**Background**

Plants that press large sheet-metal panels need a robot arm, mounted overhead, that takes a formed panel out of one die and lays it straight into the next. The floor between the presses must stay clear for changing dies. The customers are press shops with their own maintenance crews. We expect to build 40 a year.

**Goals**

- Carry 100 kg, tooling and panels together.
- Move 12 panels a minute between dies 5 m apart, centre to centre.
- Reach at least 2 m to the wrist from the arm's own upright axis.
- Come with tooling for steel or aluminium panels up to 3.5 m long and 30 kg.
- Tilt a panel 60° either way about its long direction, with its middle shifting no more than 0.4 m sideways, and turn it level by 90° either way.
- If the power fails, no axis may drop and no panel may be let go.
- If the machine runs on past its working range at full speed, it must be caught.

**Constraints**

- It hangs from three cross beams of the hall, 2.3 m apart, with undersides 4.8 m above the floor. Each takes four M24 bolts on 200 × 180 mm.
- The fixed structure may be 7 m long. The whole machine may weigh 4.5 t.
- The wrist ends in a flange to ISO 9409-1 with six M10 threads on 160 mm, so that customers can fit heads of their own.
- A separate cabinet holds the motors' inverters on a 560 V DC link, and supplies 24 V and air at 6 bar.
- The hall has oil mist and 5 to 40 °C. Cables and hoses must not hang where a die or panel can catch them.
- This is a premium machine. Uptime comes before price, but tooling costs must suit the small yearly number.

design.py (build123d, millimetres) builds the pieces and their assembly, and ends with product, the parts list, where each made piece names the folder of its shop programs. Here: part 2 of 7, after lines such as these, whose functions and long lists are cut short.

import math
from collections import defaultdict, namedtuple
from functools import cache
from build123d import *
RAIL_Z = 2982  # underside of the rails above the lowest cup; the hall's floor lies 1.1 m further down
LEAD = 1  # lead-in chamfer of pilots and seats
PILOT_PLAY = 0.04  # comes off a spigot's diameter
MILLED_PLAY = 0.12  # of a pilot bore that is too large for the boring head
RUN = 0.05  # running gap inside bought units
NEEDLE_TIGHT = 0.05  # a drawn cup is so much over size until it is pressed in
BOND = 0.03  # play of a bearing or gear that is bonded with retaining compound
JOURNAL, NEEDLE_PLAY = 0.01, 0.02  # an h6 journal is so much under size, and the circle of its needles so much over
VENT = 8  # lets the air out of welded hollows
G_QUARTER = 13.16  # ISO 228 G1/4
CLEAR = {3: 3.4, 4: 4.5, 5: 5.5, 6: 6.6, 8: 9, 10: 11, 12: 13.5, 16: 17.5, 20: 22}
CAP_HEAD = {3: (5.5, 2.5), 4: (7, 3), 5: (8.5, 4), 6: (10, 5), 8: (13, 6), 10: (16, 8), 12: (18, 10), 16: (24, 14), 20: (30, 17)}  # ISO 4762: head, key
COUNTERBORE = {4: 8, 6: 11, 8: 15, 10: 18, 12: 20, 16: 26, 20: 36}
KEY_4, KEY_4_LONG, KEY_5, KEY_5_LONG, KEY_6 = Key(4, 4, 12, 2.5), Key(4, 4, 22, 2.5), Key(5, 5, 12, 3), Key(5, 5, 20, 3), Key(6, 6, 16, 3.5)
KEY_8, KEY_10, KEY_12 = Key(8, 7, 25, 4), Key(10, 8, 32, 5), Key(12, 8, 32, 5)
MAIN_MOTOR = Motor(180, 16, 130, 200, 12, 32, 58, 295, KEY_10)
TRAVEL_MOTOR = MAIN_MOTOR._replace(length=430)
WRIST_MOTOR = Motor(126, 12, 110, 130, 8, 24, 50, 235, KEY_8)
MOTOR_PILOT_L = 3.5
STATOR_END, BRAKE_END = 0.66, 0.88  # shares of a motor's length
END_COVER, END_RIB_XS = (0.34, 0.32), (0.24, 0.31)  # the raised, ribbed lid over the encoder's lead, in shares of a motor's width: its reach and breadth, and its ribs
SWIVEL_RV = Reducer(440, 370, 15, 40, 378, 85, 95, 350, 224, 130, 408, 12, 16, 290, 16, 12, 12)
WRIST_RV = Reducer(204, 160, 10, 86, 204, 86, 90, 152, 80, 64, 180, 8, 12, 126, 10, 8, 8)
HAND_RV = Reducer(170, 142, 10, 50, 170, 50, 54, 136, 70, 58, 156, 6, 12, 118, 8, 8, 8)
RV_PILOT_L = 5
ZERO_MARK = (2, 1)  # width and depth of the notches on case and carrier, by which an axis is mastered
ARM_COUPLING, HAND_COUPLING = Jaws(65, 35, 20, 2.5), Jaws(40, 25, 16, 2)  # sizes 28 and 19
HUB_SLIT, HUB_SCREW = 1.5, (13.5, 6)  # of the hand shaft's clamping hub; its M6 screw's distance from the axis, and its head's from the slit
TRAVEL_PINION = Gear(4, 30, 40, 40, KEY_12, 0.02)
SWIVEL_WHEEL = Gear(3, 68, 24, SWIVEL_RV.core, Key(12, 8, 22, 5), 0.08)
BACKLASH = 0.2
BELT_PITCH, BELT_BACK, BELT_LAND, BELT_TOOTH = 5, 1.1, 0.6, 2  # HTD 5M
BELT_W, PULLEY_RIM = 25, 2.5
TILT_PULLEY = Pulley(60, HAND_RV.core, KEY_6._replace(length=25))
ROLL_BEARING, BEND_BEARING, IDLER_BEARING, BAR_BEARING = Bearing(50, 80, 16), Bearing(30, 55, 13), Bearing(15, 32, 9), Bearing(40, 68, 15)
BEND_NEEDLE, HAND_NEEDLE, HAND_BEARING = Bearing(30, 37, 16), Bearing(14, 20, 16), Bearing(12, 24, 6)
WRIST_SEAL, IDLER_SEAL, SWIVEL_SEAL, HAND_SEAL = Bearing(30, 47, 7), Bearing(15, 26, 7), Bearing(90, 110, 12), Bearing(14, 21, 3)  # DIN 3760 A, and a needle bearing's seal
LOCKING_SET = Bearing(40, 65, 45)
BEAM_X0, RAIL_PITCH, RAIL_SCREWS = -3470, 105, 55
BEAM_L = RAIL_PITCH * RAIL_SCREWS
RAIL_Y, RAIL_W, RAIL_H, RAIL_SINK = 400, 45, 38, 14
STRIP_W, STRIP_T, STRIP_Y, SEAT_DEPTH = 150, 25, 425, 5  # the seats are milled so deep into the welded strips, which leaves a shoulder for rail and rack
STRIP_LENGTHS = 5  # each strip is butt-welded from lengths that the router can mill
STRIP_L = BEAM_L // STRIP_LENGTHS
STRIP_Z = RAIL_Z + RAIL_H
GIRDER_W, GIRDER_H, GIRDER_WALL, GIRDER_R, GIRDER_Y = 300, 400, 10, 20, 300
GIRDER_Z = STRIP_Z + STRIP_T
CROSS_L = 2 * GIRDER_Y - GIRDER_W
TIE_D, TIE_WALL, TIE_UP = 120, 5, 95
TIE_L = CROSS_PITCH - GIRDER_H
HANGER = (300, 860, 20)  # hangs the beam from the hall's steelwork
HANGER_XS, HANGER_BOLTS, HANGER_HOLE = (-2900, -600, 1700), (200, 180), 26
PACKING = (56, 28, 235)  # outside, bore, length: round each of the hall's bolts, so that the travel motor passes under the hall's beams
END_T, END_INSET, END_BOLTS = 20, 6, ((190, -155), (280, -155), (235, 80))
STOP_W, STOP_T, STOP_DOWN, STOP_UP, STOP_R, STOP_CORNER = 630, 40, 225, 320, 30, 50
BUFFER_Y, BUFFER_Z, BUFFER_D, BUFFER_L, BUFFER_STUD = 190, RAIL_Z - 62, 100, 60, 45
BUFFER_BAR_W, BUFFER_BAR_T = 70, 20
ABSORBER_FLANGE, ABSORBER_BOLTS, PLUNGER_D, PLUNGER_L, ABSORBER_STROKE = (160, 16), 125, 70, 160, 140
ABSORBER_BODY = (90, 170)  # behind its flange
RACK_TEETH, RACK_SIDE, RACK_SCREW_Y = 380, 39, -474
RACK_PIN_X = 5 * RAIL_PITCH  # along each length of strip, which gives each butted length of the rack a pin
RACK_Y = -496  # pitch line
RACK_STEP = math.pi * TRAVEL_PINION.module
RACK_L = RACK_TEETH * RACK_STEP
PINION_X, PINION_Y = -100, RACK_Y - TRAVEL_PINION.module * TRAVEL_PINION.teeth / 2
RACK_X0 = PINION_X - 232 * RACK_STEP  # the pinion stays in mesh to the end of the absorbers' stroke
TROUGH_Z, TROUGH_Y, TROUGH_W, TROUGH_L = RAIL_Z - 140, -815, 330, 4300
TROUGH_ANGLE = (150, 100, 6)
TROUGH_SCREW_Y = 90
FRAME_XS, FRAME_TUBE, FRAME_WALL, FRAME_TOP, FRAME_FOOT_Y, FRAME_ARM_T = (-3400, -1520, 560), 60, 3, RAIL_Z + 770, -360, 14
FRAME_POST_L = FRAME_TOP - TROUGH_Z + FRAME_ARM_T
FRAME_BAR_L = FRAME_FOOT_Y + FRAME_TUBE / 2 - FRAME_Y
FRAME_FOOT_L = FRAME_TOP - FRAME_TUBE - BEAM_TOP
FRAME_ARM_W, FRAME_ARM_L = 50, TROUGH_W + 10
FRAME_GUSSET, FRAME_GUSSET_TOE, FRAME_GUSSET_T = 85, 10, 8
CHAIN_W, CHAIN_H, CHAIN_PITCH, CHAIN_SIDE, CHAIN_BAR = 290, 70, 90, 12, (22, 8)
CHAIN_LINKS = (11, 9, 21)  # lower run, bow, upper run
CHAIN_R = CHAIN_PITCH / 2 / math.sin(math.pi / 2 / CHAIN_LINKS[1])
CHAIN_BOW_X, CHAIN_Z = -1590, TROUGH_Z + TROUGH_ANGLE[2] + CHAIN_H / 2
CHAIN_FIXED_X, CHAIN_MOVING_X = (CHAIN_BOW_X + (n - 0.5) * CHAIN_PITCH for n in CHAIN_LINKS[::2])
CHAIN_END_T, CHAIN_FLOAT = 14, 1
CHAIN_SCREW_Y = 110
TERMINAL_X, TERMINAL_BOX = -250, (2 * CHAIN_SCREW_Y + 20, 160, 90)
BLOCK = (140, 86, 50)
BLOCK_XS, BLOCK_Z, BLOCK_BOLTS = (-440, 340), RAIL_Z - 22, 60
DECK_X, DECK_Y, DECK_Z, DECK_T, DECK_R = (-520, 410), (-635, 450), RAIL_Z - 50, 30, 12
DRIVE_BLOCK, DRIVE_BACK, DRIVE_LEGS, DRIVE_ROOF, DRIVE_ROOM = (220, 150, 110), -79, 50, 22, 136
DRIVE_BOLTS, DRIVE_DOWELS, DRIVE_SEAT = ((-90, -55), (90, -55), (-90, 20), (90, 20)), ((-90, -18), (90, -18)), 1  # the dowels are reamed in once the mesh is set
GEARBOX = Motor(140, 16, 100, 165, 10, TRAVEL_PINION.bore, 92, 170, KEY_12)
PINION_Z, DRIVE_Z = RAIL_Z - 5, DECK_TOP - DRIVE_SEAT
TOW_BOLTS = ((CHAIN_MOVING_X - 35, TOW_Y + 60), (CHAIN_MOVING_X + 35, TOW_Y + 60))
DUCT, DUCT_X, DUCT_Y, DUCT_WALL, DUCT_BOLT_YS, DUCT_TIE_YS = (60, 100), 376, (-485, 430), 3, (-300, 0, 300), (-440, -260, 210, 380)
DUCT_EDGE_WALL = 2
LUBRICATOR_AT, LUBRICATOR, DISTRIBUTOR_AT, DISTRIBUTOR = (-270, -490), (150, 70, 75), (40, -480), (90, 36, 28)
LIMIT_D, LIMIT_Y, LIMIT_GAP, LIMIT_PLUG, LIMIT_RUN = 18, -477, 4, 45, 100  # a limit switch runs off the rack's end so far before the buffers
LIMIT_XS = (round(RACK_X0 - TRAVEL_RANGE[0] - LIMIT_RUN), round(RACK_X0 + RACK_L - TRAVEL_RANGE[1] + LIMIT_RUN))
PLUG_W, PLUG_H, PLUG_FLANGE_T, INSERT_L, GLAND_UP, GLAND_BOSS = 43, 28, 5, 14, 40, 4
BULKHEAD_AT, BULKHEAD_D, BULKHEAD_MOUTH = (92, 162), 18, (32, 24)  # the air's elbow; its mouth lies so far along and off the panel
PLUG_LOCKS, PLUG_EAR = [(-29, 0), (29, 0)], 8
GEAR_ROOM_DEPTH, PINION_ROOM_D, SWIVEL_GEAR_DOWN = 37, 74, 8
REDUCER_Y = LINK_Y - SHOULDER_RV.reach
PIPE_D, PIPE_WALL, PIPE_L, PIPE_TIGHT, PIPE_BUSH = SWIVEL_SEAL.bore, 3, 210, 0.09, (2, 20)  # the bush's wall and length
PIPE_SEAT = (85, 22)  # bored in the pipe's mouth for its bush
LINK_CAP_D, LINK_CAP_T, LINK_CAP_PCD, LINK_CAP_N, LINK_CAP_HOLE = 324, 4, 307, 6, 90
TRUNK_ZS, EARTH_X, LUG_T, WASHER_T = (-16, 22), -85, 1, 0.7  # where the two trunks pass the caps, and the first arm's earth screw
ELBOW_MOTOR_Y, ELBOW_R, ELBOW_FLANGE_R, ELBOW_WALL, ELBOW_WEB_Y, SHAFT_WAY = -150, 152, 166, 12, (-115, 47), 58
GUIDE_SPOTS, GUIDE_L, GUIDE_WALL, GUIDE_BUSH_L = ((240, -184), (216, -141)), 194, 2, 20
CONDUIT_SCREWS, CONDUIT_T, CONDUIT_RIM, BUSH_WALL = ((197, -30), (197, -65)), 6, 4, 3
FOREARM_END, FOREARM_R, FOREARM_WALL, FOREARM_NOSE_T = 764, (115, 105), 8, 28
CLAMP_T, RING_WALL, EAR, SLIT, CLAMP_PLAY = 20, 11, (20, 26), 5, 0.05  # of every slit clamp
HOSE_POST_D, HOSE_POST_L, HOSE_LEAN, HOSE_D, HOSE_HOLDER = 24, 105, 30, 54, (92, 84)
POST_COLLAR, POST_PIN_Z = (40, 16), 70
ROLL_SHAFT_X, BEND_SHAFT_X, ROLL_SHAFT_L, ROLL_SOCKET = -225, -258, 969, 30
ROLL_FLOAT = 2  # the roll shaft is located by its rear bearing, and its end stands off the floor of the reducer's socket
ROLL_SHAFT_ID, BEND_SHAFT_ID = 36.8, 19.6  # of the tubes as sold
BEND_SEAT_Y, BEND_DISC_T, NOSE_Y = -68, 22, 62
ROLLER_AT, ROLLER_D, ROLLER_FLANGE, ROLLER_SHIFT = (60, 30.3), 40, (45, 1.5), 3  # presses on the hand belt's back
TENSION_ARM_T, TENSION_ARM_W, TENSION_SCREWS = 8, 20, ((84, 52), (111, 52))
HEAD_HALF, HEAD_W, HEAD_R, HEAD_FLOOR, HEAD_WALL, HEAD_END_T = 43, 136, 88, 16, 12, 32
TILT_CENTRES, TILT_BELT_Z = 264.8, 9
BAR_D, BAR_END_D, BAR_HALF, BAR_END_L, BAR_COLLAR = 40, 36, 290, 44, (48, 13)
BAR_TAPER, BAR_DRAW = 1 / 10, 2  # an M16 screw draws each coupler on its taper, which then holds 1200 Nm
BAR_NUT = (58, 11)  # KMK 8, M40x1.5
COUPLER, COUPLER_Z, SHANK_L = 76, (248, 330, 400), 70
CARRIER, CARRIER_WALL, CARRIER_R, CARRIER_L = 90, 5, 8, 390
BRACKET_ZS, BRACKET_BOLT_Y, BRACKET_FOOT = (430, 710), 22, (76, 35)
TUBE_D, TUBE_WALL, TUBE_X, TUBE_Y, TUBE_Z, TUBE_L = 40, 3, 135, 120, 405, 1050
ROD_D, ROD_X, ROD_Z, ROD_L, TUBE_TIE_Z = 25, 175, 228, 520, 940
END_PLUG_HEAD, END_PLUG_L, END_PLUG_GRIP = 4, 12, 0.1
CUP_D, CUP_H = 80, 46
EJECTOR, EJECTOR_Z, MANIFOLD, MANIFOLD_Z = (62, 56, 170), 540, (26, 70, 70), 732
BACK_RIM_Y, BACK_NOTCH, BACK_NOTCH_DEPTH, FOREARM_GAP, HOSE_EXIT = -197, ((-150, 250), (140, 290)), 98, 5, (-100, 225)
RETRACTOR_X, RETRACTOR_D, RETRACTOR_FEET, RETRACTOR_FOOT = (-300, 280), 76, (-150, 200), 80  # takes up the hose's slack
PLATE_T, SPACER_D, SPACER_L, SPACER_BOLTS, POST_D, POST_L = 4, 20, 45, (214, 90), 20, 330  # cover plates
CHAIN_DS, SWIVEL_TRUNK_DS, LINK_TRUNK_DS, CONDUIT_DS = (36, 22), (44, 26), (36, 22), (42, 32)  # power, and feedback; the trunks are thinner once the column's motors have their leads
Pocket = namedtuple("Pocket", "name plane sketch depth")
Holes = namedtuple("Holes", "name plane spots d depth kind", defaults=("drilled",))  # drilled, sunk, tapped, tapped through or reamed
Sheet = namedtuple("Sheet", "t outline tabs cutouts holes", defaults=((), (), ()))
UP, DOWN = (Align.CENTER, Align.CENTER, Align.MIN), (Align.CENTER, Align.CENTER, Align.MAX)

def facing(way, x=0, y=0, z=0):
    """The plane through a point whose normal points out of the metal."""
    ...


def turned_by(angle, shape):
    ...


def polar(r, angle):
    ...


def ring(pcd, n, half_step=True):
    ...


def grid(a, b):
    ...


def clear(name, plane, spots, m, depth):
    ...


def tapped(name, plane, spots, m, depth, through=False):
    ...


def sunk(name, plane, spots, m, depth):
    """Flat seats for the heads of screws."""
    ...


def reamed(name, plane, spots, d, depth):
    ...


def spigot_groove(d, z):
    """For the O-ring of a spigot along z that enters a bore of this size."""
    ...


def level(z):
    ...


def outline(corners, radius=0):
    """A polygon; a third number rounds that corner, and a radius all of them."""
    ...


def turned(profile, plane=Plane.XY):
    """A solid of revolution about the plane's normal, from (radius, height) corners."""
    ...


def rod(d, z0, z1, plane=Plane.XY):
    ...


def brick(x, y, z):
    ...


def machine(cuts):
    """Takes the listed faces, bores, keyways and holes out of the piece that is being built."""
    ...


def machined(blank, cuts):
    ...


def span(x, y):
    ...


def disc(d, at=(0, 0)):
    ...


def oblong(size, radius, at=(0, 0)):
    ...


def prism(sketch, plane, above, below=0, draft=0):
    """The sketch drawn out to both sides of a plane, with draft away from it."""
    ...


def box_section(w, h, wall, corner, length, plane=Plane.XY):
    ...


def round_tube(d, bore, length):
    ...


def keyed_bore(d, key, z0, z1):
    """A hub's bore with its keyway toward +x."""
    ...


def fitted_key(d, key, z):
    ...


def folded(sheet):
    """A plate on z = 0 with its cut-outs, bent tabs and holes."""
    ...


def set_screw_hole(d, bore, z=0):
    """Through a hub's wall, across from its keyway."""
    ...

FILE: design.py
def make_needle_bearing(bearing):
    return round_tube(bearing.od + NEEDLE_TIGHT, bearing.bore + NEEDLE_PLAY, bearing.width)


def motor_spots(motor):
    return ring(motor.pcd, 4)


def motor_section(motor, less=0):
    """The body's octagon, which leaves the flange screws free."""
    with BuildSketch() as section:
        Rectangle(motor.square - 8 - less, motor.square - 8 - less)
        Rectangle(motor.pcd - 2 * motor.m - less, motor.pcd - 2 * motor.m - less, rotation=45, mode=Mode.INTERSECT)
    return section.sketch


def rotor_profile(motor, gap):
    """Journal, magnet drum, brake disc and encoder shaft, from the flange back."""
    r, drum, l = motor.shaft / 2 + 2 + gap, 0.27 * motor.square + gap, motor.length
    return [(r, -0.12 * l + gap), (drum, -0.12 * l + gap), (drum, -0.58 * l - gap), (r, -0.58 * l - gap), (r, -0.73 * l + gap), (1.2 * drum, -0.73 * l + gap), (1.2 * drum, -0.76 * l - gap), (r, -0.76 * l - gap), (r, -0.95 * l - gap), (0, -0.95 * l - gap)]


def rotor_room(motor):
    return turned([(0, 9), (motor.shaft / 2 + 2 + RUN, 9), *rotor_profile(motor, RUN)])


def make_motor_stator(motor):
    with BuildPart() as stator:
        with BuildSketch():
            RectangleRounded(motor.square, motor.square, motor.m)
            with Locations(*motor_spots(motor)):
                Circle(CLEAR[motor.m] / 2, mode=Mode.SUBTRACT)
        extrude(amount=-motor.flange)
        Cylinder((motor.pilot - PILOT_PLAY) / 2, MOTOR_PILOT_L, align=UP)
        extrude(motor_section(motor), amount=-STATOR_END * motor.length)
        add(rotor_room(motor), mode=Mode.SUBTRACT)
    return stator.part


def motor_sockets(motor):
    """Mouths of the power and the encoder socket; both look toward the flange."""
    return [(motor.square / 2 + 16, side * 0.14 * motor.square, -(STATOR_END + 0.02) * motor.length) for side in (-1, 1)]


def make_motor_brake(motor):
    with BuildPart() as brake:
        add(prism(motor_section(motor, 2), level(-STATOR_END * motor.length), 0, (BRAKE_END - STATOR_END) * motor.length))
        for x, y, z in motor_sockets(motor):
            add(brick((x - 30, x), (y - 12, y + 12), (z - 42, z - 18)))
            add(rod(27, z - 44, z, Plane((x, y, 0))))
        add(rotor_room(motor), mode=Mode.SUBTRACT)
    return brake.part


def make_motor_encoder(motor):
    with BuildPart() as cap:
        add(prism(motor_section(motor, 0.08 * motor.square), level(-BRAKE_END * motor.length), 0, (1 - BRAKE_END) * motor.length - 4, 6))
        add(rod(0.42 * motor.square, -motor.length, -BRAKE_END * motor.length))
        reach, breadth = (share * motor.square for share in END_COVER)
        add(prism(oblong((reach, breadth), 3, (reach / 2, 0)), level(2 - motor.length), 4))
        add([prism(oblong((4, breadth - 8), 1, (x * motor.square, 0)), level(-motor.length), 4) for x in END_RIB_XS])
        for spot in ring(0.64 * motor.square, 4):
            add(rod(9, 1 - motor.length, 6 - motor.length, Plane((*spot, 0))))
        add(rotor_room(motor), mode=Mode.SUBTRACT)
    return cap.part


def make_motor_rotor(motor):
    r = motor.shaft / 2
    with BuildPart() as rotor:
        add(turned([(0, motor.shaft_l), (r - LEAD, motor.shaft_l), (r, motor.shaft_l - LEAD), (r, MOTOR_PILOT_L), (r + 2, MOTOR_PILOT_L), *rotor_profile(motor, 0)]))
        add(fitted_key(motor.shaft, motor.key, motor.shaft_l - motor.key.length / 2 - 3))
    return rotor.part


def case_spots(rv):
    return ring(rv.case_pcd, rv.case_n)


def output_spots(rv):
    """The swivel's ring leaves room for its pinion."""
    return [spot for spot in ring(rv.out_pcd, rv.out_n) if rv is not SWIVEL_RV or spot[0] > -0.45 * rv.out_pcd]


def output_dowel(rv):
    return [(rv.out_pcd / 2, 0)]


def case_grip(rv):
    """From the mounting face to the heads of the case screws, which are sunk where the case is plain."""
    return rv.flange if rv.body < rv.od else rv.flange - rv.case_m - 2


def carrier_profile(rv, gap):
    """The carrier's outside, with the two main bearings as ridges."""
    r, ridge = rv.carrier / 2 + gap, 2.5
    rows = [0.1 * rv.length, 0.72 * rv.length]
    return [(r, -rv.sink - gap), *(p for z in rows for p in ((r, z - gap), (r + ridge, z + ridge - gap), (r + ridge, z + 3 * ridge + gap), (r, z + 4 * ridge + gap))), (r, rv.reach)]


def crank_profile(rv, gap):
    """The input shaft's outside where it runs in the carrier, with the eccentrics as a collar."""
    r = rv.core / 2 + gap
    return [(r, 0.25 * rv.length - gap), (r + 5, 0.25 * rv.length - gap), (r + 5, 0.6 * rv.length + gap), (r, 0.6 * rv.length + gap)]


def zero_mark(r, z):
    """Across the rim of a face, on the x axis."""
    width, depth = ZERO_MARK
    return brick((r - 4, r + 4), (-width / 2, width / 2), (z - depth, z + depth))


def case_groove(rv):
    return spigot_groove(rv.spigot + MILLED_PLAY, -rv.sink / 2)


def make_reducer_case(rv, sealed=False):
    r, s = rv.od / 2, (rv.spigot - PILOT_PLAY) / 2
    front = [(r, rv.flange), (rv.body / 2, rv.flange), (rv.body / 2, rv.length)] if rv.body < rv.od else [(r, rv.length - 2), (r - 2, rv.length)]
    with BuildPart() as case:
        add(turned([(0, -rv.sink), (s - LEAD, -rv.sink), (s, LEAD - rv.sink), (s, 0), (r, 0), *front, (0, rv.length)]))
        add([turned([(0, -rv.sink - RUN), *carrier_profile(rv, RUN), (0, rv.reach)]), zero_mark(rv.carrier / 2 + 1, rv.length)], mode=Mode.SUBTRACT)
        top = level(rv.flange)
        machine([clear("case screws", top, case_spots(rv), rv.case_m, rv.flange), *[case_groove(rv)] * sealed])
        if rv.body == rv.od:
            machine([Holes("heads", top, case_spots(rv), COUNTERBORE[rv.case_m], rv.flange - case_grip(rv))])
    return case.part


def output_threads(rv):
    return tapped("output screws", level(rv.reach), output_spots(rv), rv.out_m, 2 * rv.out_m)


def make_reducer_carrier(rv, bore=0, bolted_through=False, mark=0):
    p, top = (rv.pilot - PILOT_PLAY) / 2, rv.reach + RV_PILOT_L
    core = rv.core / 2 + RUN
    with BuildPart() as carrier:
        add(turned([(0, -rv.sink), *carrier_profile(rv, 0), (p, rv.reach), (p, top - LEAD), (p - LEAD, top), (0, top)]))
        add(turned([(0, -rv.sink), (core, -rv.sink), *crank_profile(rv, RUN), (core, rv.length - 5 + RUN), (0, rv.length - 5 + RUN)]), mode=Mode.SUBTRACT)
        add(turned_by(mark, zero_mark(rv.carrier / 2 + 2, rv.reach)), mode=Mode.SUBTRACT)
        if bore:
            add(rod(bore, 0, top), mode=Mode.SUBTRACT)
        through = clear("output screws", facing("-Z", z=-rv.sink), output_spots(rv), rv.out_m, rv.sink + rv.reach)
        machine([through if bolted_through else output_threads(rv), Holes("dowel", level(rv.reach), output_dowel(rv), rv.dowel, 1.5 * rv.dowel, "reamed")])
    return carrier.part


def crank(rv, z0, z1=None):
    r, z1 = rv.core / 2, z1 or rv.length - 5
    return turned([(0, z0), (r, z0), *crank_profile(rv, 0), (r, z1), (0, z1)])


def make_swivel_input():
    rv, gear = SWIVEL_RV, SWIVEL_WHEEL
    end = rv.reach + SWIVEL_GEAR_DOWN + gear.width
    with BuildPart() as shaft:
        add(crank(rv, -rv.sink, end))
        add(fitted_key(gear.bore, gear.key, end - gear.width / 2))
        add([rod(PIPE_D + 6, -rv.sink, end), rod(SWIVEL_SEAL.od, -rv.sink, SWIVEL_SEAL.width - rv.sink)], mode=Mode.SUBTRACT)
    return shaft.part


def make_arm_input(rv, motor_y):
    """The input shaft of the shoulder or elbow reducer, whose keyed end takes a coupling's hub."""
    end = motor_y - REDUCER_Y + MAIN_MOTOR.shaft_l + ARM_COUPLING.gap
    with BuildPart() as shaft:
        add([crank(rv, end + ARM_COUPLING.hub_l), rod(MAIN_MOTOR.shaft, end, 0)])
        add(fitted_key(MAIN_MOTOR.shaft, MAIN_MOTOR.key, end + ARM_COUPLING.hub_l / 2))
    return shaft.part


JAW_N = 4


def jaw_sectors(jaws, count, first, z0, z1):
    """Each is a quarter of the jaws' pitch wide: a jaw, a spider's arm, the other hub's jaw and another arm take turns."""
    half, inner, outer = 90 / JAW_N / 2, 0.3 * jaws.d, jaws.d
    sector = outline([polar(inner, -half), polar(outer, -half), polar(outer, half), polar(inner, half)]) & disc(jaws.d)
    return [turned_by(first + k * 360 / count, prism(sector, level(z0), z1 - z0)) for k in range(count)]


def coupling_thread(jaws, bore):
    return set_screw_hole(jaws.d, bore, -jaws.hub_l / 2)


def make_coupling_hub(jaws, bore, key, cuts=None):
    """The shaft ends at z = 0, where the jaws begin; two hubs mesh with their keyways in line."""
    with BuildPart() as hub:
        Cylinder(jaws.d / 2, jaws.hub_l, align=DOWN)
        add(jaw_sectors(jaws, JAW_N, 90 / JAW_N, 0, jaws.gap - jaws.play))
        add(keyed_bore(bore, key, -jaws.hub_l, 0), mode=Mode.SUBTRACT)
        machine(cuts or [coupling_thread(jaws, bore)])
    return hub.part


COUPLING_HUBS = {"Arm coupling hub": (ARM_COUPLING, MAIN_MOTOR.shaft, MAIN_MOTOR.key), "Motor coupling hub": (HAND_COUPLING, WRIST_MOTOR.shaft, WRIST_MOTOR.key)}
HUB_THREAD = tapped("clamp screw", facing("+Y", -HUB_SCREW[0], -HUB_SLIT / 2, -HAND_COUPLING.hub_l / 2), [(0, 0)], 6, 17, True)
HUB_GRIP = HUB_SCREW[1] + HUB_SLIT / 2


def make_clamping_hub():
    """Steel, and slit across from its keyway. The clamp carries the brake's 20 Nm by friction; the key alone would bear 60 MPa at the axis' peak torque."""
    r, seat = HAND_COUPLING.d / 2, HUB_THREAD.plane.offset(HUB_GRIP)
    slit = Pocket("slit", Plane.XY, outline(span((-r, 0), (-HUB_SLIT / 2, HUB_SLIT / 2))), HAND_COUPLING.hub_l)
    return make_coupling_hub(HAND_COUPLING, HAND_BEARING.bore, KEY_4_LONG, [slit, HUB_THREAD, clear("screw", seat, [(0, 0)], 6, HUB_SCREW[1]), sunk("head", seat.offset(r), [(0, 0)], 6, r)])


def make_coupling_spider(jaws):
    """The pips that space it from the hubs are drawn as part of its arms"""
    with BuildPart() as spider:
        add(round_tube(0.58 * jaws.d, 0.45 * jaws.d, jaws.gap - 2 * jaws.play).moved(Pos(0, 0, jaws.play)))
        add(jaw_sectors(jaws._replace(d=jaws.d - 2), 2 * JAW_N, 0, 0, jaws.gap))
    return spider.part


def make_roll_input():
    seat = ROLL_SHAFT_X + ROLL_SHAFT_L - FOREARM_END
    with BuildPart() as shaft:
        add(crank(WRIST_RV, seat - ROLL_SOCKET))
        add([*keyed_bore(ROLL_BEARING.bore, KEY_8, seat - ROLL_SOCKET, seat + ROLL_FLOAT), rod(ROLL_SHAFT_ID, seat, WRIST_RV.length)], mode=Mode.SUBTRACT)
    return shaft.part


def make_mitre_input(rv, gear, apex):
    """A solid input shaft whose keyed end takes a mitre gear; the apex lies so far behind the mounting face."""
    with BuildPart() as shaft:
        add(crank(rv, -rv.sink))
        add([rod(gear.collar, gear.back - apex, 0), rod(gear.bore - BOND, gear.front - apex, 0)])
        add(fitted_key(gear.bore, gear.key, (gear.front + gear.back) / 2 - apex))
    return shaft.part


def make_tilt_input():
    middle = TILT_BELT_Z - HEAD_HALF
    with BuildPart() as shaft:
        add(crank(HAND_RV, middle - BELT_W / 2 - PULLEY_RIM))
        add(fitted_key(HAND_RV.core, TILT_PULLEY.key, middle))
        Cylinder(BAR_D / 2 + 2, 4 * HAND_RV.length, mode=Mode.SUBTRACT)
    return shaft.part


def gearbox_train(gap):
    """Output shaft with its planet carrier, and the sun shaft with the motor's hub."""
    r, l = GEARBOX.shaft / 2 + gap, GEARBOX.length
    carrier = [(0, GEARBOX.shaft_l), (r, GEARBOX.shaft_l), (r, -30 + gap), (48 + gap, -30 + gap), (48 + gap, -90 - gap), (0, -90 - gap)]
    sun = [(0, -90.1 + gap), (32 + gap, -90.1 + gap), (32 + gap, -110 - gap), (24 + gap, -110 - gap), (24 + gap, 12 - l - gap), (0, 12 - l - gap)]
    return turned(carrier), turned(sun)


GEARBOX_THREADS = tapped("motor screws", facing("-Z", z=-GEARBOX.length), motor_spots(TRAVEL_MOTOR), TRAVEL_MOTOR.m, 24, True)
GEARBOX_END = tapped("end screw", level(GEARBOX.shaft_l), [(0, 0)], 10, 26)
PINION_SEAT = DRIVE_Z + DRIVE_BLOCK[2] - PINION_Z - TRAVEL_PINION.width  # from the gearbox's flange to the shoulder of its shaft


def make_gearbox_case():
    g = GEARBOX
    with BuildPart() as case:
        with BuildSketch():
            RectangleRounded(g.square, g.square, g.m)
            with Locations(*motor_spots(g)):
                Circle(CLEAR[g.m] / 2, mode=Mode.SUBTRACT)
        extrude(amount=-g.flange)
        add([rod(g.pilot - PILOT_PLAY, 0, 20), rod(g.square - 4, -g.length, 0)])
        add(prism(oblong((TRAVEL_MOTOR.square,) * 2, TRAVEL_MOTOR.m), level(-g.length), GEARBOX_THREADS.depth))
        add([*gearbox_train(RUN), rod(TRAVEL_MOTOR.pilot, -g.length, 5 - g.length), rod(50, -g.length, 13 - g.length)], mode=Mode.SUBTRACT)
        machine([GEARBOX_THREADS, clear("ways for the driver", GEARBOX_THREADS.plane, motor_spots(g), g.m, GEARBOX_THREADS.depth)])
    return case.part


def make_gearbox_output():
    with BuildPart() as shaft:
        add([gearbox_train(0)[0], rod(GEARBOX.shaft + 12, 22, PINION_SEAT)])
        add(fitted_key(GEARBOX.shaft, GEARBOX.key, (PINION_SEAT + GEARBOX.shaft_l) / 2))
        machine([GEARBOX_END])
    return shaft.part


def make_gearbox_input():
    with BuildPart() as sun:
        add(gearbox_train(0)[1])
        add(keyed_bore(TRAVEL_MOTOR.shaft, TRAVEL_MOTOR.key, -GEARBOX.length, TRAVEL_MOTOR.shaft_l + 2 - GEARBOX.length), mode=Mode.SUBTRACT)
    return sun.part


def flank(module, teeth, backlash, steps=5):
    """One flank of an involute tooth from its root to its tip, as (radius, angle from the tooth's middle)."""
    pitch, pressure = module * teeth / 2, math.radians(20)
    base, root, tip = pitch * math.cos(pressure), pitch - 1.25 * module, pitch + module
    half = (math.pi * module - 2 * backlash) / (4 * pitch) + math.tan(pressure) - pressure
    start = max(base, root)
    radii = [start + (tip - start) * (k / steps) ** 1.5 for k in range(steps + 1)]
    points = [(r, math.degrees(half - math.tan(math.acos(base / r)) + math.acos(base / r))) for r in radii]
    return [(root, points[0][1])] * (root < base) + points


def make_mitre_gear(gear):
    """The apex is the origin; the spiral teeth are drawn straight."""
    r, lean = gear.module * gear.teeth / 2, math.sqrt(0.5)
    cone, deep = r / lean, 1.25 * gear.module
    heel = Plane((r, 0, r), x_dir=(1, 0, -1), z_dir=(1, 0, 1))
    side = [polar(*p) for p in flank(gear.module, gear.teeth / lean, 1.5 * BACKLASH, 3)]
    side = [(side[0][0] - 1, side[0][1]), *side]
    section = [heel.from_local_coords((x - cone, y)) for x, y in side + [(x, -y) for x, y in side[::-1]]]
    toe = 1 - gear.face / cone
    tooth = Solid.make_loft([Wire.make_polygon([p * k for p in section]) for k in (toe + 0.01, 0.99)], True)
    root = (r - deep * lean, r + deep * lean)
    with BuildPart() as wheel:
        add(turned([(0, gear.front), (root[0] * toe - 1.5, gear.front), (root[0] * toe, root[1] * toe), root, (root[0] - 3, root[1] + 3), (gear.hub / 2, root[1] + 3), (gear.hub / 2, gear.back - 1), (gear.collar / 2, gear.back - 1), (gear.collar / 2, gear.back), (0, gear.back)]))
        with PolarLocations(0, gear.teeth):
            add(tooth)
        add(keyed_bore(gear.bore, gear.key, 0, gear.back), mode=Mode.SUBTRACT)
    return wheel.part


def pitch_radius(pulley):
    return pulley.teeth * BELT_PITCH / (2 * math.pi)


def pulley_thread(pulley):
    return set_screw_hole(2 * (pitch_radius(pulley) - BELT_LAND), pulley.bore)


def make_pulley(pulley):
    """z = 0 is the middle of the belt; the hub lies below."""
    r, end = pitch_radius(pulley) - BELT_LAND, BELT_W / 2 + PULLEY_RIM
    half = BELT_W / 2 + 1 if pulley.flanged else end
    with BuildPart() as wheel:
        with BuildSketch():
            Circle(r)
            with PolarLocations(r, pulley.teeth):
                Polygon((1, -1.9), (1, 1.9), (-BELT_TOOTH - 0.2, 1.1), (-BELT_TOOTH - 0.2, -1.1), align=None, mode=Mode.SUBTRACT)
        extrude(amount=half, both=True)
        if pulley.flanged:
            add([rod(2 * r + 5, half, end), rod(2 * r + 5, -end, -half)])
        if pulley.hub_l:
            add(rod(pulley.hub_d, -end - pulley.hub_l, 0))
        add(keyed_bore(pulley.bore, pulley.key, -end - pulley.hub_l, end), mode=Mode.SUBTRACT)
        machine([pulley_thread(pulley)])
    return wheel.part


def belt_half(wheels, side):
    """From the far side of the first wheel over to that of the last, as the edges of the belt's back and the corners of its teeth. A wheel is x, y and its pitch radius, which is negative for a roller on the back."""
    slopes = [math.atan2(b[1] - a[1], b[0] - a[0]) + math.asin((b[2] - a[2]) / math.dist(a[:2], b[:2])) for a, b in zip(wheels, wheels[1:])]
    headings = [math.pi / 2, *slopes, -math.pi / 2]

    def on(k, heading, out, ahead=0):
        x, y, r = wheels[k]
        return x - (r + out) * math.sin(heading) + ahead * math.cos(heading), side * (y + (r + out) * math.cos(heading) + ahead * math.sin(heading))

    wraps = [wheel[2] * (before - after) for wheel, before, after in zip(wheels, headings, headings[1:])]
    runs = [math.dist(on(k, slope, 0), on(k + 1, slope, 0)) for k, slope in enumerate(slopes)] + [0]

    def point(s, out):
        """So far along the pitch line, and so far outside it."""
        for k, (wrap, run) in enumerate(zip(wraps, runs)):
            if s <= wrap + run:
                return on(k, headings[k] - min(s, wrap) / wheels[k][2], out, max(s - wrap, 0))
            s -= wrap + run

    length = sum(wraps + runs)
    teeth, tooth = round(length / BELT_PITCH), ((0.9, BELT_TOOTH), (1.5, 0), (3.5, 0), (4.1, BELT_TOOTH))
    back = [Edge.make_three_point_arc(*(on(k, heading, BELT_BACK) for heading in (a, (a + b) / 2, b))) for k, (a, b) in enumerate(zip(headings, headings[1:]))]
    back += [Edge.make_line(on(k, slope, BELT_BACK), on(k + 1, slope, BELT_BACK)) for k, slope in enumerate(slopes)]
    return back, [point(k * length / teeth + s, 0.05 - BELT_LAND - deep) for k in range(teeth) for s, deep in tooth]


def make_belt(first, second, centres, roller=None):
    """Round two pulleys at x = 0 and x = centres, with a tooth at each far end; a tension roller may press on its back."""
    ends = [(0, 0, pitch_radius(first)), (centres, 0, pitch_radius(second))]
    pressed = [ends[0], (*roller, -ROLLER_D / 2 - BELT_BACK), ends[1]] if roller else ends
    (upper_back, upper), (lower_back, lower) = belt_half(pressed, 1), belt_half(ends, -1)
    with BuildPart() as belt:
        with BuildSketch():
            make_face(upper_back + lower_back)
            Polygon(*upper[::-1], *lower, align=None, mode=Mode.SUBTRACT)
        extrude(amount=BELT_W / 2, both=True)
    return belt.part


ROLLER_Z = NOSE_Y + TENSION_ARM_T  # of the face that its stud bears on


def roller_axle(gap):
    """The stud above its shoulder, with the two ball races as ridges."""
    r, rows = 7 + gap, (8, 22)
    return turned([(0, 0), (r, 0), *(p for z in rows for p in ((r, z - gap), (r + 3, z + 1 - gap), (r + 3, z + 5 + gap), (r, z + 6 + gap))), (r, IDLER_END - ROLLER_Z), (0, IDLER_END - ROLLER_Z)])


def make_roller_stud():
    with BuildPart() as stud:
        add([roller_axle(0), rod(10, -TENSION_ARM_T, 0)])
        with BuildSketch(level(IDLER_END - ROLLER_Z)):
            RegularPolygon(3, 6, major_radius=False)
        extrude(amount=-6, mode=Mode.SUBTRACT)
    return stud.part


def make_tension_roller():
    (flange, t), middle, half = ROLLER_FLANGE, HAND_BELT_Y - ROLLER_Z, BELT_W / 2 + 0.5
    with BuildPart() as roller:
        add([rod(ROLLER_D, middle - half, middle + half), rod(flange, middle - half - t, middle - half), rod(flange, middle + half, middle + half + t)])
        add(roller_axle(RUN), mode=Mode.SUBTRACT)
    return roller.part


RAIL_SPOTS = [((k + 0.5) * RAIL_PITCH, 0) for k in range(RAIL_SCREWS)]
STRIP_SPOTS, STRIP_XS = RAIL_SPOTS[: RAIL_SCREWS // STRIP_LENGTHS], [BEAM_X0 + k * STRIP_L for k in range(STRIP_LENGTHS)]
RACK_SPOTS = [(BEAM_X0 + x - RACK_X0, 0) for x, _ in RAIL_SPOTS if 0 < BEAM_X0 + x - RACK_X0 < RACK_L]
RACK_PINS = [(x + RACK_PIN_X - RACK_X0, 0) for x in STRIP_XS]
RACK_SINK = 9


def rail_section(gap):
    w = RAIL_W / 2 + gap
    side = [(w - 3, -gap), (w, 3), (w, 10 + gap), (w - 6, 16 + gap), (w - 6, 23), (w, 29), (w, RAIL_H)]
    return outline(side + [(-y, z) for y, z in side[::-1]])


def make_rail():
    """Hangs with its running face on z = 0."""
    with BuildPart() as rail:
        add(prism(rail_section(0), Plane.YZ, BEAM_L))
        machine([clear("screws", facing("-Z"), RAIL_SPOTS, 12, RAIL_H), Holes("heads", facing("-Z"), RAIL_SPOTS, COUNTERBORE[12], RAIL_SINK)])
    return rail.part


BLOCK_THREADS = tapped("deck screws", facing("-Z", z=BLOCK_Z - RAIL_Z), grid(BLOCK_BOLTS, BLOCK_BOLTS), 10, 17)


def make_runner_block():
    length, width, height = BLOCK
    with BuildPart() as block:
        with Locations((0, 0, BLOCK_Z - RAIL_Z)):
            Box(length - 36, width, height, align=UP)
        with Locations((0, 0, BLOCK_Z - RAIL_Z + 3)):
            Box(length, width - 4, height - 3, align=UP)
        add(prism(rail_section(RUN), Plane.YZ, length, length), mode=Mode.SUBTRACT)
        machine([BLOCK_THREADS])
    return block.part


def make_rack():
    """Along x from a gap's middle; the pitch line is y = 0 and the teeth look toward -y."""
    m, lean = TRAVEL_PINION.module, math.tan(math.radians(20))
    low, high = RACK_STEP / 4 - 1.25 * m * lean, RACK_STEP / 4 + m * lean
    teeth = [(k * RACK_STEP + x, y) for k in range(RACK_TEETH) for x, y in ((low, 1.25 * m), (high, -m), (RACK_STEP - high, -m), (RACK_STEP - low, 1.25 * m))]
    under = facing("-Z", y=RACK_SCREW_Y - RACK_Y, z=-RACK_SIDE)
    with BuildPart() as rack:
        add(Solid.extrude(Face(Wire.make_polygon([(0, 1.25 * m), *teeth, (RACK_L, 1.25 * m), (RACK_L, RACK_SIDE - m), (0, RACK_SIDE - m)])), (0, 0, -RACK_SIDE)))
        machine([clear("screws", under, RACK_SPOTS, 8, RACK_SIDE), Holes("heads", under, RACK_SPOTS, COUNTERBORE[8], RACK_SINK), reamed("pins", under, RACK_PINS, 8, RACK_SIDE)])
    return rack.part


def make_buffer():
    with BuildPart() as buffer:
        Cylinder(BUFFER_D / 2, BUFFER_L, align=UP)
        fillet(buffer.edges().sort_by(Axis.Z)[-1], 14)
        Cylinder(8, BUFFER_STUD, align=DOWN)
    return buffer.part


PLUNGER_THREAD = tapped("buffer stud", level(PLUNGER_L), [(0, 0)], 16, 30)


def plunger(gap):
    """Run out; its piston lies behind the gland."""
    r = PLUNGER_D / 2 + gap
    return turned([(0, -20 - gap), (r + 3, -20 - gap), (r + 3, gap), (r, gap), (r, PLUNGER_L), (0, PLUNGER_L)])

def make_absorber_body():
    """Its flange stands on z = 0, and its cylinder goes through the stop plate."""
    (side, t), (d, length) = ABSORBER_FLANGE, ABSORBER_BODY
    with BuildPart() as body:
        add([prism(oblong((side, side), 12), Plane.XY, t), rod(d, -length, 0)])
        add([plunger(RUN), rod(PLUNGER_D + 6 + 2 * RUN, -20 - ABSORBER_STROKE, -20)], mode=Mode.SUBTRACT)
        machine([clear("screws", level(t), grid(ABSORBER_BOLTS, ABSORBER_BOLTS), 12, t)])
    return body.part


def make_absorber_plunger():
    return machined(plunger(0), [PLUNGER_THREAD])


LIMIT_L = STRIP_Z - RACK_SIDE - LIMIT_GAP - DECK_Z


def make_limit_switch():
    """Its lock nut bears on z = 0; the face looks toward +z, and the plug the other way."""
    with BuildPart() as switch:
        with BuildSketch():
            RegularPolygon(12, 6, major_radius=False)
        extrude(amount=-4)
        add([rod(LIMIT_D, -15, LIMIT_L), rod(15, -LIMIT_PLUG, 0)])
    return switch.part


CHAIN_SPOTS = [(0, -CHAIN_SCREW_Y), (0, CHAIN_SCREW_Y)]
CHAIN_THREADS = tapped("end screws", facing("-Z", CHAIN_FIXED_X - CHAIN_BOW_X, 0, -CHAIN_H / 2), CHAIN_SPOTS, 8, CHAIN_END_T, True)
DRIVER_THREADS = tapped("tow arm screws", Plane.XY, CHAIN_SPOTS, 8, CHAIN_END_T, True)


def make_chain_driver():
    """Forks over the chain's last link; z = 0 is its top."""
    half = CHAIN_W / 2 + CHAIN_FLOAT
    with BuildPart() as driver:
        Box(CHAIN_PITCH, 2 * (half + CHAIN_SIDE), CHAIN_END_T + CHAIN_H, align=DOWN)
        with Locations((0, 0, -CHAIN_END_T)):
            Box(CHAIN_PITCH, 2 * half, CHAIN_H, align=DOWN, mode=Mode.SUBTRACT)
        machine([DRIVER_THREADS])
    return driver.part


def make_energy_chain():
    """The origin is the pin where the lower run enters the bow."""
    lower, bow, upper = CHAIN_LINKS
    pins = [(k * CHAIN_PITCH, 0) for k in range(lower, 0, -1)]
    pins += [(-CHAIN_R * math.sin(math.pi * k / bow), CHAIN_R * (1 - math.cos(math.pi * k / bow))) for k in range(bow)]
    pins += [(k * CHAIN_PITCH, 2 * CHAIN_R) for k in range(upper + 1)]
    links = [Location(((a[0] + b[0]) / 2, (a[1] + b[1]) / 2), math.degrees(math.atan2(b[1] - a[1], b[0] - a[0]))) for a, b in zip(pins, pins[1:])]
    with BuildSketch() as band:
        add([oblong((CHAIN_PITCH - 14, CHAIN_H), 0).moved(link) for link in links] + [disc(CHAIN_H - 12, pin) for pin in pins])
    bars = [(CHAIN_BAR, link * Pos(0, side * (CHAIN_H - CHAIN_BAR[1]) / 2)) for link in links[1:-1] for side in (-1, 1)]
    bars += [((CHAIN_PITCH - 30, CHAIN_END_T), link * Pos(0, (CHAIN_H - CHAIN_END_T) / 2)) for link in (links[0], links[-1])]
    inner = CHAIN_W - 2 * CHAIN_SIDE
    with BuildPart() as chain:
        sides = [Solid.extrude(Plane.XZ.offset(y) * band.face(), (0, -CHAIN_SIDE, 0)) for y in (inner / 2, -CHAIN_W / 2)]
        add(sides + [brick((-w / 2, w / 2), (-h / 2, h / 2), (-inner / 2, inner / 2)).moved(Plane.XZ.location * at) for (w, h), at in bars])
        machine([CHAIN_THREADS])
    return chain.part


def ear_spots(size):
    return [(-size[0] / 2 + 10, 0), (size[0] / 2 - 10, 0)]


EAR_T = 6


def make_service_unit(size, dome=0):
    """A box on z = 0 with an ear at each end; a lubricator carries its reservoir."""
    length, width, height = size
    with BuildPart() as unit:
        add(prism(oblong((length, width), 5), Plane.XY, EAR_T))
        add(prism(oblong((length - 40, width), 5), Plane.XY, height - dome))
        if dome:
            add(turned([(0, 0), (0.45 * width, 0), (0.45 * width, height - 5), (0.45 * width - 5, height), (0, height)]))
        machine([clear("screws", level(EAR_T), ear_spots(size), 6, EAR_T)])
    return unit.part


LOCK_THREADS = tapped("locking screws", level(PLUG_H), PLUG_LOCKS, 5, 14, True)


def lock_ears(z0, z1):
    return prism(oblong((2 * PLUG_LOCKS[1][0] + 14, 14), 6), level(z0), z1 - z0)


def make_connector_base(plug):
    with BuildPart() as base:
        add(prism(oblong((PLUG_W, plug.flange), 5), Plane.XY, PLUG_FLANGE_T))
        add([prism(oblong((PLUG_W, plug.body), 5), Plane.XY, PLUG_H), lock_ears(PLUG_H - LOCK_THREADS.depth, PLUG_H)])
        add(prism(oblong((plug.cutout[0] - 2, plug.cutout[1] - 2), 3), Plane.XY, 0, INSERT_L))
        machine([clear("screws", level(PLUG_FLANGE_T), grid(*plug.screws), 4, PLUG_FLANGE_T), LOCK_THREADS])
    return base.part


def gland_mouth(plug):
    return 0, plug.body / 2 + GLAND_BOSS + plug.gland[2], PLUG_H + GLAND_UP


def make_connector_hood(plug):
    """Stands on the connector's base; one gland sits in a boss at its +y end."""
    (thread, flats, length), mouth = plug.gland, facing("+Y", *gland_mouth(plug))
    with BuildPart() as hood:
        add(prism(oblong((PLUG_W, plug.body), 6), level(PLUG_H), plug.hood_h))
        fillet(hood.edges().group_by(Axis.Z)[-1], 3)
        add([rod(thread + 2 * GLAND_BOSS, -length - 24, -length, mouth), lock_ears(PLUG_H, PLUG_H + PLUG_EAR)])
        add(turned([(0, -length), (thread / 2, -length), (thread / 2, 0, 4), (0, 0)], mouth))
        for start in (-length, -0.6 * length):
            with BuildSketch(mouth.offset(start)):
                RegularPolygon(flats / 2, 6, major_radius=False, rotation=30)
            extrude(amount=length / 4)
        machine([clear("locking screws", level(PLUG_H + PLUG_EAR), PLUG_LOCKS, 5, PLUG_EAR)])
    return hood.part


def make_air_bulkhead():
    """Its hexagon bears on z = 0; the elbow swivels, and looks toward +y."""
    reach, height = BULKHEAD_MOUTH
    with BuildPart() as elbow:
        with BuildSketch():
            RegularPolygon(11, 6, major_radius=False, rotation=30)
        extrude(amount=6)
        add([rod(BULKHEAD_D, -INSERT_L, 0), rod(20, 0, height + 10), rod(19, 0, reach, facing("+Y", z=height))])
    return elbow.part


def make_grommet():
    """Split, and lets both trunks pass with a little room."""
    r, top = LINK_CAP_HOLE / 2, LINK_CAP_T + 6
    with BuildPart() as grommet:
        add(turned([(0, top - 4), (r - 4, top - 4), (r - 4, -3), (r + 3, -3), (r + 3, 0), (r, 0), (r, LINK_CAP_T), (r + 8, LINK_CAP_T), (r + 6, top), (0, top)]))
        add([rod(d + 3, 0, top, Plane((0, -z, 0))) for d, z in zip(LINK_TRUNK_DS, TRUNK_ZS)], mode=Mode.SUBTRACT)
    return grommet.part


def make_pipe_bush():
    """Lines the mouth of the pipe that ends at z = 0 and runs down from there."""
    (wall, length), shank = PIPE_BUSH, (PIPE_SEAT[0] + END_PLUG_GRIP) / 2
    return turned([(shank - wall, -length), (shank - 1, -length), (shank, 2 - length), (shank, 0), (PIPE_D / 2, 0), (PIPE_D / 2, 6), (shank - wall, 6, 4)])


def make_conduit_bush(d):
    """Split; it bites into the conduit's ribs."""
    r, w, lip = d / 2, BUSH_WALL, d / 2 + BUSH_WALL + 2
    return turned([(r, -w), (lip, -w), (lip, 0), (r + w, 0), (r + w, CONDUIT_T), (lip, CONDUIT_T), (lip, CONDUIT_T + w), (r, CONDUIT_T + w)])


def make_guide_bush(d):
    """Split; it lines a mouth that ends at z = 0 and runs down from there, and bites into the conduit's ribs."""
    r, shank = d / 2, guide_bore(d) / 2
    return turned([(r, -GUIDE_BUSH_L), (shank - 1, -GUIDE_BUSH_L), (shank, 2 - GUIDE_BUSH_L), (shank, 0), (shank + GUIDE_WALL, 0), (shank + GUIDE_WALL, BUSH_WALL), (r, BUSH_WALL, 2)])


def make_tube_plug():
    """For a tube that ends at z = 0 and runs down from there."""
    r, shank = TUBE_D / 2, TUBE_D / 2 - TUBE_WALL + END_PLUG_GRIP / 2
    return turned([(0, 0), (shank - 2, 0), (shank - 2, -END_PLUG_L), (shank - 1, -END_PLUG_L), (shank, 2 - END_PLUG_L), (shank, 0), (r, 0), (r, END_PLUG_HEAD - 2), (r - 2, END_PLUG_HEAD), (0, END_PLUG_HEAD)])


def make_carrier_plug():
    """For a square tube that ends at z = 0 and runs down from there."""
    shank = CARRIER - 2 * CARRIER_WALL + END_PLUG_GRIP
    with BuildPart() as plug:
        add([prism(oblong((CARRIER, CARRIER), CARRIER_R), Plane.XY, END_PLUG_HEAD), prism(oblong((shank, shank), CARRIER_R - CARRIER_WALL), Plane.XY, 0, END_PLUG_L)])
        add(prism(oblong((shank - 4, shank - 4), 2), Plane.XY, 0, END_PLUG_L), mode=Mode.SUBTRACT)
        chamfer(plug.edges().group_by(Axis.Z)[-1], 2)
    return plug.part


def make_duct_edge():
    """Lines the mouth of a duct that ends at z = 0 and runs down from there."""
    shank = [side - 2 * DUCT_WALL + END_PLUG_GRIP for side in DUCT]
    with BuildPart() as edge:
        add([prism(oblong(DUCT, 2 * DUCT_WALL), Plane.XY, END_PLUG_HEAD), prism(oblong(shank, DUCT_WALL), Plane.XY, 0, END_PLUG_L)])
        add(prism(oblong([side - 2 * DUCT_EDGE_WALL for side in shank], DUCT_WALL), Plane.XY, END_PLUG_HEAD, END_PLUG_L), mode=Mode.SUBTRACT)
        fillet(edge.faces().sort_by(Axis.Z)[-1].inner_wires()[0].edges(), DUCT_EDGE_WALL)
    return edge.part


RETRACTOR_THREADS = tapped("plate screws", facing("-Y", y=ELBOW_MOTOR_Y - SPACER_L - HOSE_EXIT[0]), [(x + side * (RETRACTOR_FOOT / 2 - 10), 0) for x in RETRACTOR_FEET for side in (-1, 1)], 6, 15)


def make_hose_retractor():
    """The hose runs along x, on a sprung slider that isn't drawn"""
    with BuildPart() as retractor:
        add(rod(RETRACTOR_D, *RETRACTOR_X, Plane.YZ))
        for x in RETRACTOR_FEET:
            add(prism(oblong((RETRACTOR_FOOT, 24), 4, (x, 0)), RETRACTOR_THREADS.plane, 0, -RETRACTOR_THREADS.plane.origin.Y))
        add(rod(HOSE_D + 10, *RETRACTOR_X, Plane.YZ), mode=Mode.SUBTRACT)
        machine([RETRACTOR_THREADS])
    return retractor.part


def make_hose_holder():
    """Stands on its stud at z = 0; the hose runs along x."""
    d, length = HOSE_HOLDER
    r, axis = d / 2, facing("+X", z=d / 2 + 8)
    with BuildPart() as holder:
        add(turned([(0, -length / 2), (r, -length / 2), (r, 10 - length / 2), (r - 6, 14 - length / 2), (r - 6, length / 2 - 14), (r, length / 2 - 10), (r, length / 2), (0, length / 2)], axis))
        add([rod(HOSE_POST_D + 12, 0, 20), rod(10, -16, 0), brick((-22, 22), (-10, 10), (d - 4, d + 16))])
        add(rod(HOSE_D + 10, -length, length, axis), mode=Mode.SUBTRACT)
    return holder.part


def make_post_collar():
    """DIN 705 B; z = 0 is its middle."""
    with BuildPart() as collar:
        add(turned(sleeve_profile(POST_COLLAR[0], HOSE_POST_D + PILOT_PLAY, POST_COLLAR[1]), level(-POST_COLLAR[1] / 2)))
        machine([reamed("pin", facing("+X", POST_COLLAR[0] / 2), [(0, 0)], 6, POST_COLLAR[0])])
    return collar.part


def make_locking_set():
    """Its ring of screws draws two cones together, which make a press fit on the shaft and in the hub; they are one solid"""
    with BuildPart() as lock:
        add(round_tube(LOCKING_SET.od, LOCKING_SET.bore - PILOT_PLAY, LOCKING_SET.width))
        with Locations(level(LOCKING_SET.width)), PolarLocations((LOCKING_SET.od + LOCKING_SET.bore) / 4, 8):
            Cylinder(CAP_HEAD[6][0] / 2, 6, align=UP)
    return lock.part


def make_bar_nut():
    d, height = BAR_NUT
    with BuildPart() as nut:
        add(turned([(BAR_D / 2, 0), (d / 2 - 4, 0), (d / 2, 2), (d / 2, height), (BAR_D / 2, height)]))
        with PolarLocations(d / 2, 4):
            Box(5, 6, 3 * height, mode=Mode.SUBTRACT)
    return nut.part


def make_coupler_master():
    """Keyed and drawn on the bar shaft's taper; springs lock the tooling in, and air releases it."""
    (z0, z1, _), floor = COUPLER_Z, BAR_HALF + BAR_DRAW
    with BuildPart() as master:
        add(prism(oblong((COUPLER, COUPLER), 10), level(z0), z1 - z0))
        for way in ("+Y", "-Y"):
            add(rod(30, 0, COUPLER / 2 + 8, facing(way, z=z1 - 22)))
        add([turned([(0, z0), (taper_d(z0) / 2, z0), (taper_d(floor) / 2, floor), (0, floor)]), keyed_bore(TAPER_KEY_D, KEY_10, z0, floor)[1]], mode=Mode.SUBTRACT)
        add([rod(CLEAR[16], z0, z1), rod(40, BAR_HALF + 10, z1)], mode=Mode.SUBTRACT)
    return master.part


def make_coupler_shank():
    _, z1, z2 = COUPLER_Z
    inner = CARRIER - 2 * CARRIER_WALL - 0.3
    with BuildPart() as shank:
        add(rod(40 - PILOT_PLAY, z1 - 13, z1))
        add(prism(oblong((COUPLER, COUPLER), 10), level(z1), z2 - z1 - 16))
        add(prism(oblong((CARRIER + 10, CARRIER + 10), 10), level(z2 - 16), 16))
        add(prism(oblong((inner, inner), 6), level(z2), SHANK_L))
        machine([clear("bracket screws", facing("-X", -CARRIER / 2, 0, BRACKET_ZS[0] + CLAMP_T / 2), [(-BRACKET_BOLT_Y, 0), (BRACKET_BOLT_Y, 0)], 8, CARRIER)])
    return shank.part


EJECTOR_THREAD = tapped("set screw", facing("+Y", y=24), [(0, 0)], 8, 12.2, True)


def make_ejector():
    """Slides on the guard rod, which runs along z."""
    depth, width, length = EJECTOR
    with BuildPart() as ejector:
        add(prism(oblong((depth - 14, width), 6, (ROD_D / 2 + 7 + depth / 2, 0)), Plane.XY, length / 2, length / 2))
        add(brick((-ROD_D / 2 - 10, depth / 2), (-24, 24), (-25, 25)))
        add(rod(26, length / 2, length / 2 + 40, Plane((depth - 8, 0, 0))))
        add(brick((depth, depth + ROD_D / 2 + 18), (-16, 16), (10, length / 2 - 10)))
        Cylinder(ROD_D / 2 + 0.1, length, mode=Mode.SUBTRACT)
        machine([EJECTOR_THREAD])
    return ejector.part


def make_cup():
    """The stud points to -z."""
    r = CUP_D / 2
    with BuildPart() as cup:
        add(turned([(3, -9), (G_QUARTER / 2, -9), (G_QUARTER / 2, 0), (12, 0), (12, 12), (17, 14), (22, 26), (r, CUP_H - 2), (r - 1, CUP_H), (20, 33), (3, 30)]))
        add([turned_by(k * 45, brick((12, 25), (-1.5, 1.5), (31, 41))) for k in range(8)])  # ribs, which press through the oil
    return cup.part


def make_push_in_fitting():
    with BuildPart() as fitting:
        with BuildSketch():
            RegularPolygon(8.5, 6, major_radius=False)
        extrude(amount=7)
        add([rod(G_QUARTER, -8, 0), rod(14, 0, 20)])
        add([rod(6, -8, 20), rod(8, 5, 20)], mode=Mode.SUBTRACT)
    return fitting.part


# ================================================================ beam
def make_girder():
    return box_section(GIRDER_W, GIRDER_H, GIRDER_WALL, GIRDER_R, BEAM_L)


CROSS_MEMBER_CUTS = [Holes("vent", facing("+X", GIRDER_W / 2, 0, CROSS_L / 2), [(0, 0)], VENT, GIRDER_WALL + 1)]
TIE_TUBE_CUTS = [Holes("vent", facing("+Y", 0, TIE_D / 2, TIE_L / 2), [(0, 0)], VENT, TIE_WALL + 1)]


def make_cross_member():
    return machined(box_section(GIRDER_W, GIRDER_H, GIRDER_WALL, GIRDER_R, CROSS_L), CROSS_MEMBER_CUTS)


def make_tie_tube():
    return machined(round_tube(TIE_D, TIE_D - 2 * TIE_WALL, TIE_L), TIE_TUBE_CUTS)


def strip_seat(name, y):
    """A step along the whole strip, between these distances from its middle; it is open at the strip's edge."""
    return Pocket(name, facing("-Z", z=-SEAT_DEPTH), outline(span((-30, STRIP_L + 30), sorted(-v for v in y))), SEAT_DEPTH)


RAIL_EDGE, RACK_BACK, STRIP_EDGE = RAIL_Y + RAIL_W / 2 - STRIP_Y, RACK_Y + RACK_SIDE - TRAVEL_PINION.module + STRIP_Y, STRIP_W / 2 + 5
RAIL_THREADS = tapped("rail screws", facing("-Z", y=RAIL_Y - STRIP_Y), STRIP_SPOTS, 12, STRIP_T, True)
RAIL_STRIP_CUTS = [RAIL_THREADS, strip_seat("rail seat", (RAIL_EDGE, -STRIP_EDGE))]
RACK_THREADS = tapped("rack screws", facing("-Z", y=RACK_SCREW_Y + STRIP_Y), STRIP_SPOTS, 8, STRIP_T, True)
RACK_STRIP_CUTS = [
    RAIL_THREADS._replace(plane=facing("-Z", y=STRIP_Y - RAIL_Y)),
    RACK_THREADS,
    reamed("rack pin", RACK_THREADS.plane, [(RACK_PIN_X, 0)], 8, STRIP_T),
    strip_seat("rail seat", (-RAIL_EDGE, STRIP_EDGE)),
    strip_seat("rack seat", (RACK_BACK, -STRIP_EDGE)),
]


def make_rail_strip(cuts=RAIL_STRIP_CUTS):
    """z = 0 is the plane of its seats."""
    with BuildPart() as strip:
        with Locations((0, 0, STRIP_T)):
            Box(STRIP_L, STRIP_W, STRIP_T + SEAT_DEPTH, align=(Align.MIN, Align.CENTER, Align.MAX))
        machine(cuts)
    return strip.part


def make_rack_strip():
    return make_rail_strip(RACK_STRIP_CUTS)


END_THREADS = tapped("stop plate screws", level(END_T), [(side * x, y) for side in (-1, 1) for x, y in END_BOLTS], 20, END_T, True)
BUFFER_SPOTS = [(side * BUFFER_Y, BUFFER_Z - GIRDER_Z - GIRDER_H / 2) for side in (-1, 1)]
ABSORBER_THREADS = tapped("absorber screws", facing("-Z"), [(x + u, -y + v) for x, y in BUFFER_SPOTS for u, v in grid(ABSORBER_BOLTS, ABSORBER_BOLTS)], 12, 24)


def end_plate():
    size = (2 * GIRDER_Y + GIRDER_W - 2 * END_INSET, GIRDER_H - 2 * END_INSET)
    return Sheet(END_T, oblong(size, GIRDER_R - END_INSET), holes=[END_THREADS, Holes("vents", level(END_T), [(-RAIL_Y, 0), (RAIL_Y, 0)], VENT, END_T)])


def stop_plate():
    half, low, high = STOP_W / 2, -GIRDER_H / 2 - STOP_DOWN, STOP_UP - GIRDER_H / 2
    side = [(half - STOP_CORNER, low), (half, low + STOP_CORNER), (half, high)]
    plate = outline(side + [(-x, y) for x, y in side[::-1]], STOP_R)
    return Sheet(STOP_T, plate, cutouts=[disc(ABSORBER_BODY[0] + 4, spot) for spot in BUFFER_SPOTS], holes=[clear("screws", level(STOP_T), END_THREADS.spots, 20, STOP_T), ABSORBER_THREADS])


def buffer_bar():
    with BuildSketch() as bar:
        SlotCenterToCenter(2 * BUFFER_Y, BUFFER_BAR_W)
    return Sheet(BUFFER_BAR_T, bar.sketch, holes=[clear("buffer studs", level(BUFFER_BAR_T), [(-BUFFER_Y, 0), (BUFFER_Y, 0)], 16, BUFFER_BAR_T)])


def hanger():
    return Sheet(HANGER[2], oblong(HANGER[:2], STOP_R), cutouts=[disc(HANGER_HOLE, spot) for spot in grid(*HANGER_BOLTS)])


def make_end_plate():
    return folded(end_plate())


def make_stop_plate():
    return folded(stop_plate())


def make_buffer_bar():
    return folded(buffer_bar())


def make_hanger():
    return folded(hanger())


def make_packing_tube():
    return round_tube(*PACKING)


def end_threads(length, m, depth):
    return [tapped("end threads", plane, [(0, 0)], m, depth) for plane in (level(length), facing("-Z"))]


def frame_tube_cuts(length):
    return [Holes("vent", facing("-X", -FRAME_TUBE / 2, 0, length / 2), [(0, 0)], VENT, FRAME_WALL + 1)]


def make_frame_post(length=FRAME_POST_L):
    return machined(box_section(FRAME_TUBE, FRAME_TUBE, FRAME_WALL, 2 * FRAME_WALL, length), frame_tube_cuts(length))


def make_frame_bar():
    return make_frame_post(FRAME_BAR_L)


def make_frame_foot():
    return make_frame_post(FRAME_FOOT_L)


def frame_gusset():
    """Stiffens the corner between post and bar; its own corner is cut back to clear their weld."""
    leg, toe = FRAME_GUSSET, FRAME_GUSSET_TOE
    return Sheet(FRAME_GUSSET_T, outline([(0, -toe), (0, -leg), (toe, -leg), (leg, -toe), (leg, 0), (toe, 0)]))


def make_frame_gusset():
    return folded(frame_gusset())


FRAME_ARM_CUTS = [clear("trough screws", facing("-Z", y=TROUGH_W / 2), [(0, -TROUGH_SCREW_Y), (0, TROUGH_SCREW_Y)], 6, FRAME_ARM_T)]


def make_frame_arm():
    with BuildPart() as arm:
        Box(FRAME_ARM_W, FRAME_ARM_L, FRAME_ARM_T, align=(Align.CENTER, Align.MIN, Align.MIN))
        machine(FRAME_ARM_CUTS)
    return arm.part


def trough_cuts(inner):
    along = lambda x: TROUGH_L - (x - BEAM_X0) if inner else x - BEAM_X0
    wall = TROUGH_ANGLE[2]
    return [
        tapped("frame screws", facing("-Z", y=TROUGH_W / 2 - TROUGH_SCREW_Y), [(along(x), 0) for x in FRAME_XS], 6, wall, True),
        clear("chain screw", facing("-Z", y=TROUGH_W / 2 - CHAIN_SCREW_Y), [(along(CHAIN_FIXED_X), 0)], 8, wall),
        tapped("terminal box screw", facing("+Z", y=TROUGH_W / 2 - CHAIN_SCREW_Y, z=wall), [(along(TERMINAL_X), 0)], 6, wall, True),
    ]


def make_outer_trough_side(inner=False):
    width, height, wall = TROUGH_ANGLE
    with BuildPart() as side:
        with BuildSketch(Plane.YZ):
            Polygon((0, 0), (width, 0), (width, wall), (wall, wall), (wall, height), (0, height), align=None)
        extrude(amount=TROUGH_L)
        machine(trough_cuts(inner))
    return side.part


def make_inner_trough_side():
    return make_outer_trough_side(True)


# ================================================================ carriage
def from_below(spots):
    return [(x, -y) for x, y in spots]


def around(at, spots):
    return [(at[0] + x, at[1] + y) for x, y in spots]


BLOCK_PLACES = [(x, side * RAIL_Y) for x in BLOCK_XS for side in (-1, 1)]
BLOCK_SPOTS = from_below([spot for at in BLOCK_PLACES for spot in around(at, BLOCK_THREADS.spots)])
BLOCK_SINK = 12
DECK_CLAMPS = [(x, y) for x in (-400, 0, 330) for y in (-150, 150) if x] + [(-100, -430), (-100, 425)]
DRIVE_HOLES = clear("drive screws", facing("-Z"), from_below(around((PINION_X, PINION_Y), DRIVE_BOLTS)), 12, DECK_T)
TOW_THREADS = tapped("tow arm screws", level(DECK_T), list(TOW_BOLTS), 10, 18)
DUCT_THREADS = tapped("duct screws", facing("-Z"), [(DUCT_X, -y) for y in DUCT_BOLT_YS], 8, 18)
LUBE_THREADS = tapped("lubricator screws", facing("-Z"), from_below(around(LUBRICATOR_AT, ear_spots(LUBRICATOR)) + around(DISTRIBUTOR_AT, ear_spots(DISTRIBUTOR))), 6, 13)
LIMIT_THREADS = tapped("limit switches", facing("-Z"), [(x, -LIMIT_Y) for x in LIMIT_XS], LIMIT_D, DECK_T, True)
